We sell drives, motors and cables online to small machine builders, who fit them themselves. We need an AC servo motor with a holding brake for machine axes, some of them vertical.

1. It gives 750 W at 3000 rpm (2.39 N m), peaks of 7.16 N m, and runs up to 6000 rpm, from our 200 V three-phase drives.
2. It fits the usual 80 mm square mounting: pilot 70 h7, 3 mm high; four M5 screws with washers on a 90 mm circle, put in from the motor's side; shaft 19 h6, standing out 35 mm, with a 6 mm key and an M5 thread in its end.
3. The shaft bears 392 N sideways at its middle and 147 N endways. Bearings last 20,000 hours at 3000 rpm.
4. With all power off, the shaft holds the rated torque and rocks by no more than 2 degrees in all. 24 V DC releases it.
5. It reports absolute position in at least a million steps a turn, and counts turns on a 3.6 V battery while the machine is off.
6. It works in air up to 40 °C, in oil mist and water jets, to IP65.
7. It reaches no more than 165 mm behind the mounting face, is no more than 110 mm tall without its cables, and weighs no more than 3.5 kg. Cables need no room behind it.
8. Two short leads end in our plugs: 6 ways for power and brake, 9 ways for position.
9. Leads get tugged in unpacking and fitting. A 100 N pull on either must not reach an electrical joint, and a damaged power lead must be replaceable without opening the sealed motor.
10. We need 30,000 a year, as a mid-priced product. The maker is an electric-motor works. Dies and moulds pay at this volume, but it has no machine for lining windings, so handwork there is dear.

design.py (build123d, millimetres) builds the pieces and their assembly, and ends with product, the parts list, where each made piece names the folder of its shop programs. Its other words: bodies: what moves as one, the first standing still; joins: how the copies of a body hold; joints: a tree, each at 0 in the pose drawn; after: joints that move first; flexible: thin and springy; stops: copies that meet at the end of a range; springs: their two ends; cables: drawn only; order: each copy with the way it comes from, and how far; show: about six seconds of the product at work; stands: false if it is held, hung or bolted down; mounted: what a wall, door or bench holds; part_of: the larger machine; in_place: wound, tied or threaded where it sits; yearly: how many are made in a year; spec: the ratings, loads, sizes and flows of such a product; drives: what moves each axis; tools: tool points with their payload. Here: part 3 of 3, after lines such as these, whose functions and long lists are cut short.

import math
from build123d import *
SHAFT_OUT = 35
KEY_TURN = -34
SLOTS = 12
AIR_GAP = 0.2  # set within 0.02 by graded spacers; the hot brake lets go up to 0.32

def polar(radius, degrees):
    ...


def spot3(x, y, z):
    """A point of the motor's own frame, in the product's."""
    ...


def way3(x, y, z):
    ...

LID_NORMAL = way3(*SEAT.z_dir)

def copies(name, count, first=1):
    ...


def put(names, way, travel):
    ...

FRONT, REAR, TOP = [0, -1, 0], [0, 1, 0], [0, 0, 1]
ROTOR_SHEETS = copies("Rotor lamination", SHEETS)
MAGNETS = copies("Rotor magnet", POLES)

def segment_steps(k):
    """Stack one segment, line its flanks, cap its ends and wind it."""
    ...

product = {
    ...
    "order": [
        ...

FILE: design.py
        # The body is built up round the shaft, which stands on an anvil for every press fit, so that no force passes through a bearing's balls.
        {"group": "body", "steps": [
            put("Shaft-1", REAR, 10),  # on its tip
            put("Balance ring-1", REAR, 115), *[put(sheet, REAR, 110) for sheet in ROTOR_SHEETS], put(MAGNETS, REAR, 50), put("Balance ring-2", REAR, 75),
            put("Magnet sleeve-1", REAR, 115), put("Brake hub-1", REAR, 55),
            {"group": "brake", "steps": [
                put("Brake magnet body-1", REAR, 10), put("Brake coil-1", FRONT, 15), {"put": ["Brake potting-1"], "in_place": "poured"}, put(copies("Brake spring", 6), FRONT, 15),
                put("Brake armature-1", FRONT, 10), put(copies("Brake spacer", 3), FRONT, 10), put("Friction disc-1", FRONT, 10),  # centred by a mandrel until the springs grip it
                put("Brake end plate-1", FRONT, 10), put(copies("End plate screw", 3), FRONT, 20)]},
            put("@brake", REAR, 55),  # in open view and without force, turned until the disc finds the hub's flats
            put(["Rear bearing outer ring-1", "Rear bearing inner ring-1"], REAR, 25), put("Shaft circlip-1", REAR, 15),
            {"group": "rear end", "steps": [put("Rear bracket-1", REAR, 10), put("Rear O-ring-1", FRONT, 10), put("Bearing shim-1", FRONT, 15)]},  # picked by gauging seat, pilot and bearing; grease holds it
            put("@rear end", REAR, 30), put(copies("Brake screw", 3), REAR, 20),  # with the brake powered, so that it centres
            {"group": "stator", "steps": [
                *[step for k in range(SLOTS) for step in ({"group": f"segment {k + 1}", "steps": segment_steps(k)}, put(f"@segment {k + 1}", REAR, 60))],
                put("Connection ring-1", REAR, 10),  # its three leads are soldered in first, and cut off 1 under it
                put("Frame-1", REAR, 90),  # at 150 C, over a mandrel that holds the segments round until the frame has cooled
                {"put": ["Stator potting-1"], "in_place": "poured"}]},
            # The shaft now stands on its tail, which reaches 5 past the rear bracket, in a cup on the anvil; a centre steadies its tip.
            put("@stator", FRONT, 160),  # lowered on guides, with the five leads led out through the window
            put(copies("Washer", 4, 5), REAR, 10), put(copies("Bracket screw", 4, 5), REAR, 25),
            put(["Front bearing outer ring-1", "Front bearing inner ring-1"], FRONT, 60)]},  # pressed by its inner ring, in the same cup
        put("@body", REAR, 65), put(copies("Washer", 4), FRONT, 10), put(copies("Bracket screw", 4), FRONT, 25),
        put("Oil seal-1", FRONT, 45), put("Key-1", way3(*polar(1, KEY_TURN), 0), 10),
        put("Encoder base-1", REAR, 15), put(copies("Board post", 3), REAR, 20), put("Encoder lamp-1", REAR, 15),
        put("Encoder shim-1", REAR, 10), put("Disc hub-1", REAR, 15), put("Hub screw-1", REAR, 10),
        put("Code disc-1", REAR, 10),  # on the turning shaft, under a camera, its tracks are nudged true within 0.003; then its glue is cured by UV light
        put("Turn count magnet-1", REAR, 10),
        {"group": "board", "steps": [put("Encoder board-1", REAR, 10), put("Photo sensor-1", FRONT, 5), put("Encoder mask-1", FRONT, 5), put("Signal socket-1", REAR, 5)]},
        put("@board", REAR, 15),  # powered, and shifted until the three tracks read in phase
        put(copies("Standoff", 3), REAR, 15),  # they clamp it there; the lamp is soldered, and the angle's offset and errors are stored
        put("Cover gasket-1", REAR, 25), put("Encoder shield-1", REAR, 20), put(copies("Encoder screw", 3), REAR, 10), put("Signal plug-1", TOP, 20),
        {"group": "cover", "steps": [put("Encoder cover-1", REAR, 10), put(copies("Cover insert", 2), LID_NORMAL, 8)]},
        put("@cover", REAR, 30), put(copies("Cover screw", 4), REAR, 35),
        put("Encoder cable ferrule-1", LID_NORMAL, 12), put("Encoder cable seal-1", LID_NORMAL, 12), put("Encoder cable cap-1", LID_NORMAL, 10), put(copies("Encoder cap screw", 2), LID_NORMAL, 15),
        put("Warning label-1", TOP, 10), put("Cap gasket-1", TOP, 10),
        {"group": "terminals", "steps": [put("Terminal board-1", TOP, 10), put("Power socket-1", TOP, 10)]},
        put("@terminals", TOP, 15), put(copies("Terminal screw", 2), TOP, 10), put("Clamp bed-1", TOP, 15), put("Power grommet-1", TOP, 10), put("Socket plug-1", TOP, 15),
        put("Cable clamp-1", TOP, 10), put(copies("Clamp screw", 2), TOP, 20), put("Earth terminal-1", TOP, 10), put("Earth washer-1", TOP, 10), put("Earth screw-1", TOP, 10),
        put("Power cable cap-1", TOP, 20), put(copies("Power cap screw", 2), TOP, 25),
        put(["Power plug-1", "Encoder plug-1"], TOP, 20),  # seal, cap, ferrule and grommet are threaded on the cables first
    ],
    "show": [{"move": {"brake": AIR_GAP}, "seconds": 0.4}, {"move": {"shaft": 90}, "seconds": 0.8}, {"move": {"shaft": 180}, "seconds": 0.8},
             {"move": {"shaft": 1080}, "seconds": 2.2, "steady": True}, {"move": {"shaft": 720}, "seconds": 1.4}, {"move": {"brake": 0}, "seconds": 0.4}],
    "spec": {
        "grams": 3100, "volts": 200, "watts": 750, "ip": 65,
        "work": [{"drive": "brake", "by": "motor", "out": "brake", "travel": AIR_GAP, "rated": 380}],
        "mates": [["Front bracket-1", "PCD 90"]],
        "loads": [{"on": "Shaft-1", "newtons": 392, "way": [0, 0, -1], "at": spot3(0, 0, -SHAFT_OUT / 2)}, {"on": "Shaft-1", "newtons": 147, "way": REAR, "at": spot3(0, 0, -SHAFT_OUT)},
                  {"joint": "shaft", "newton_metres": 7.16}],
    },
}
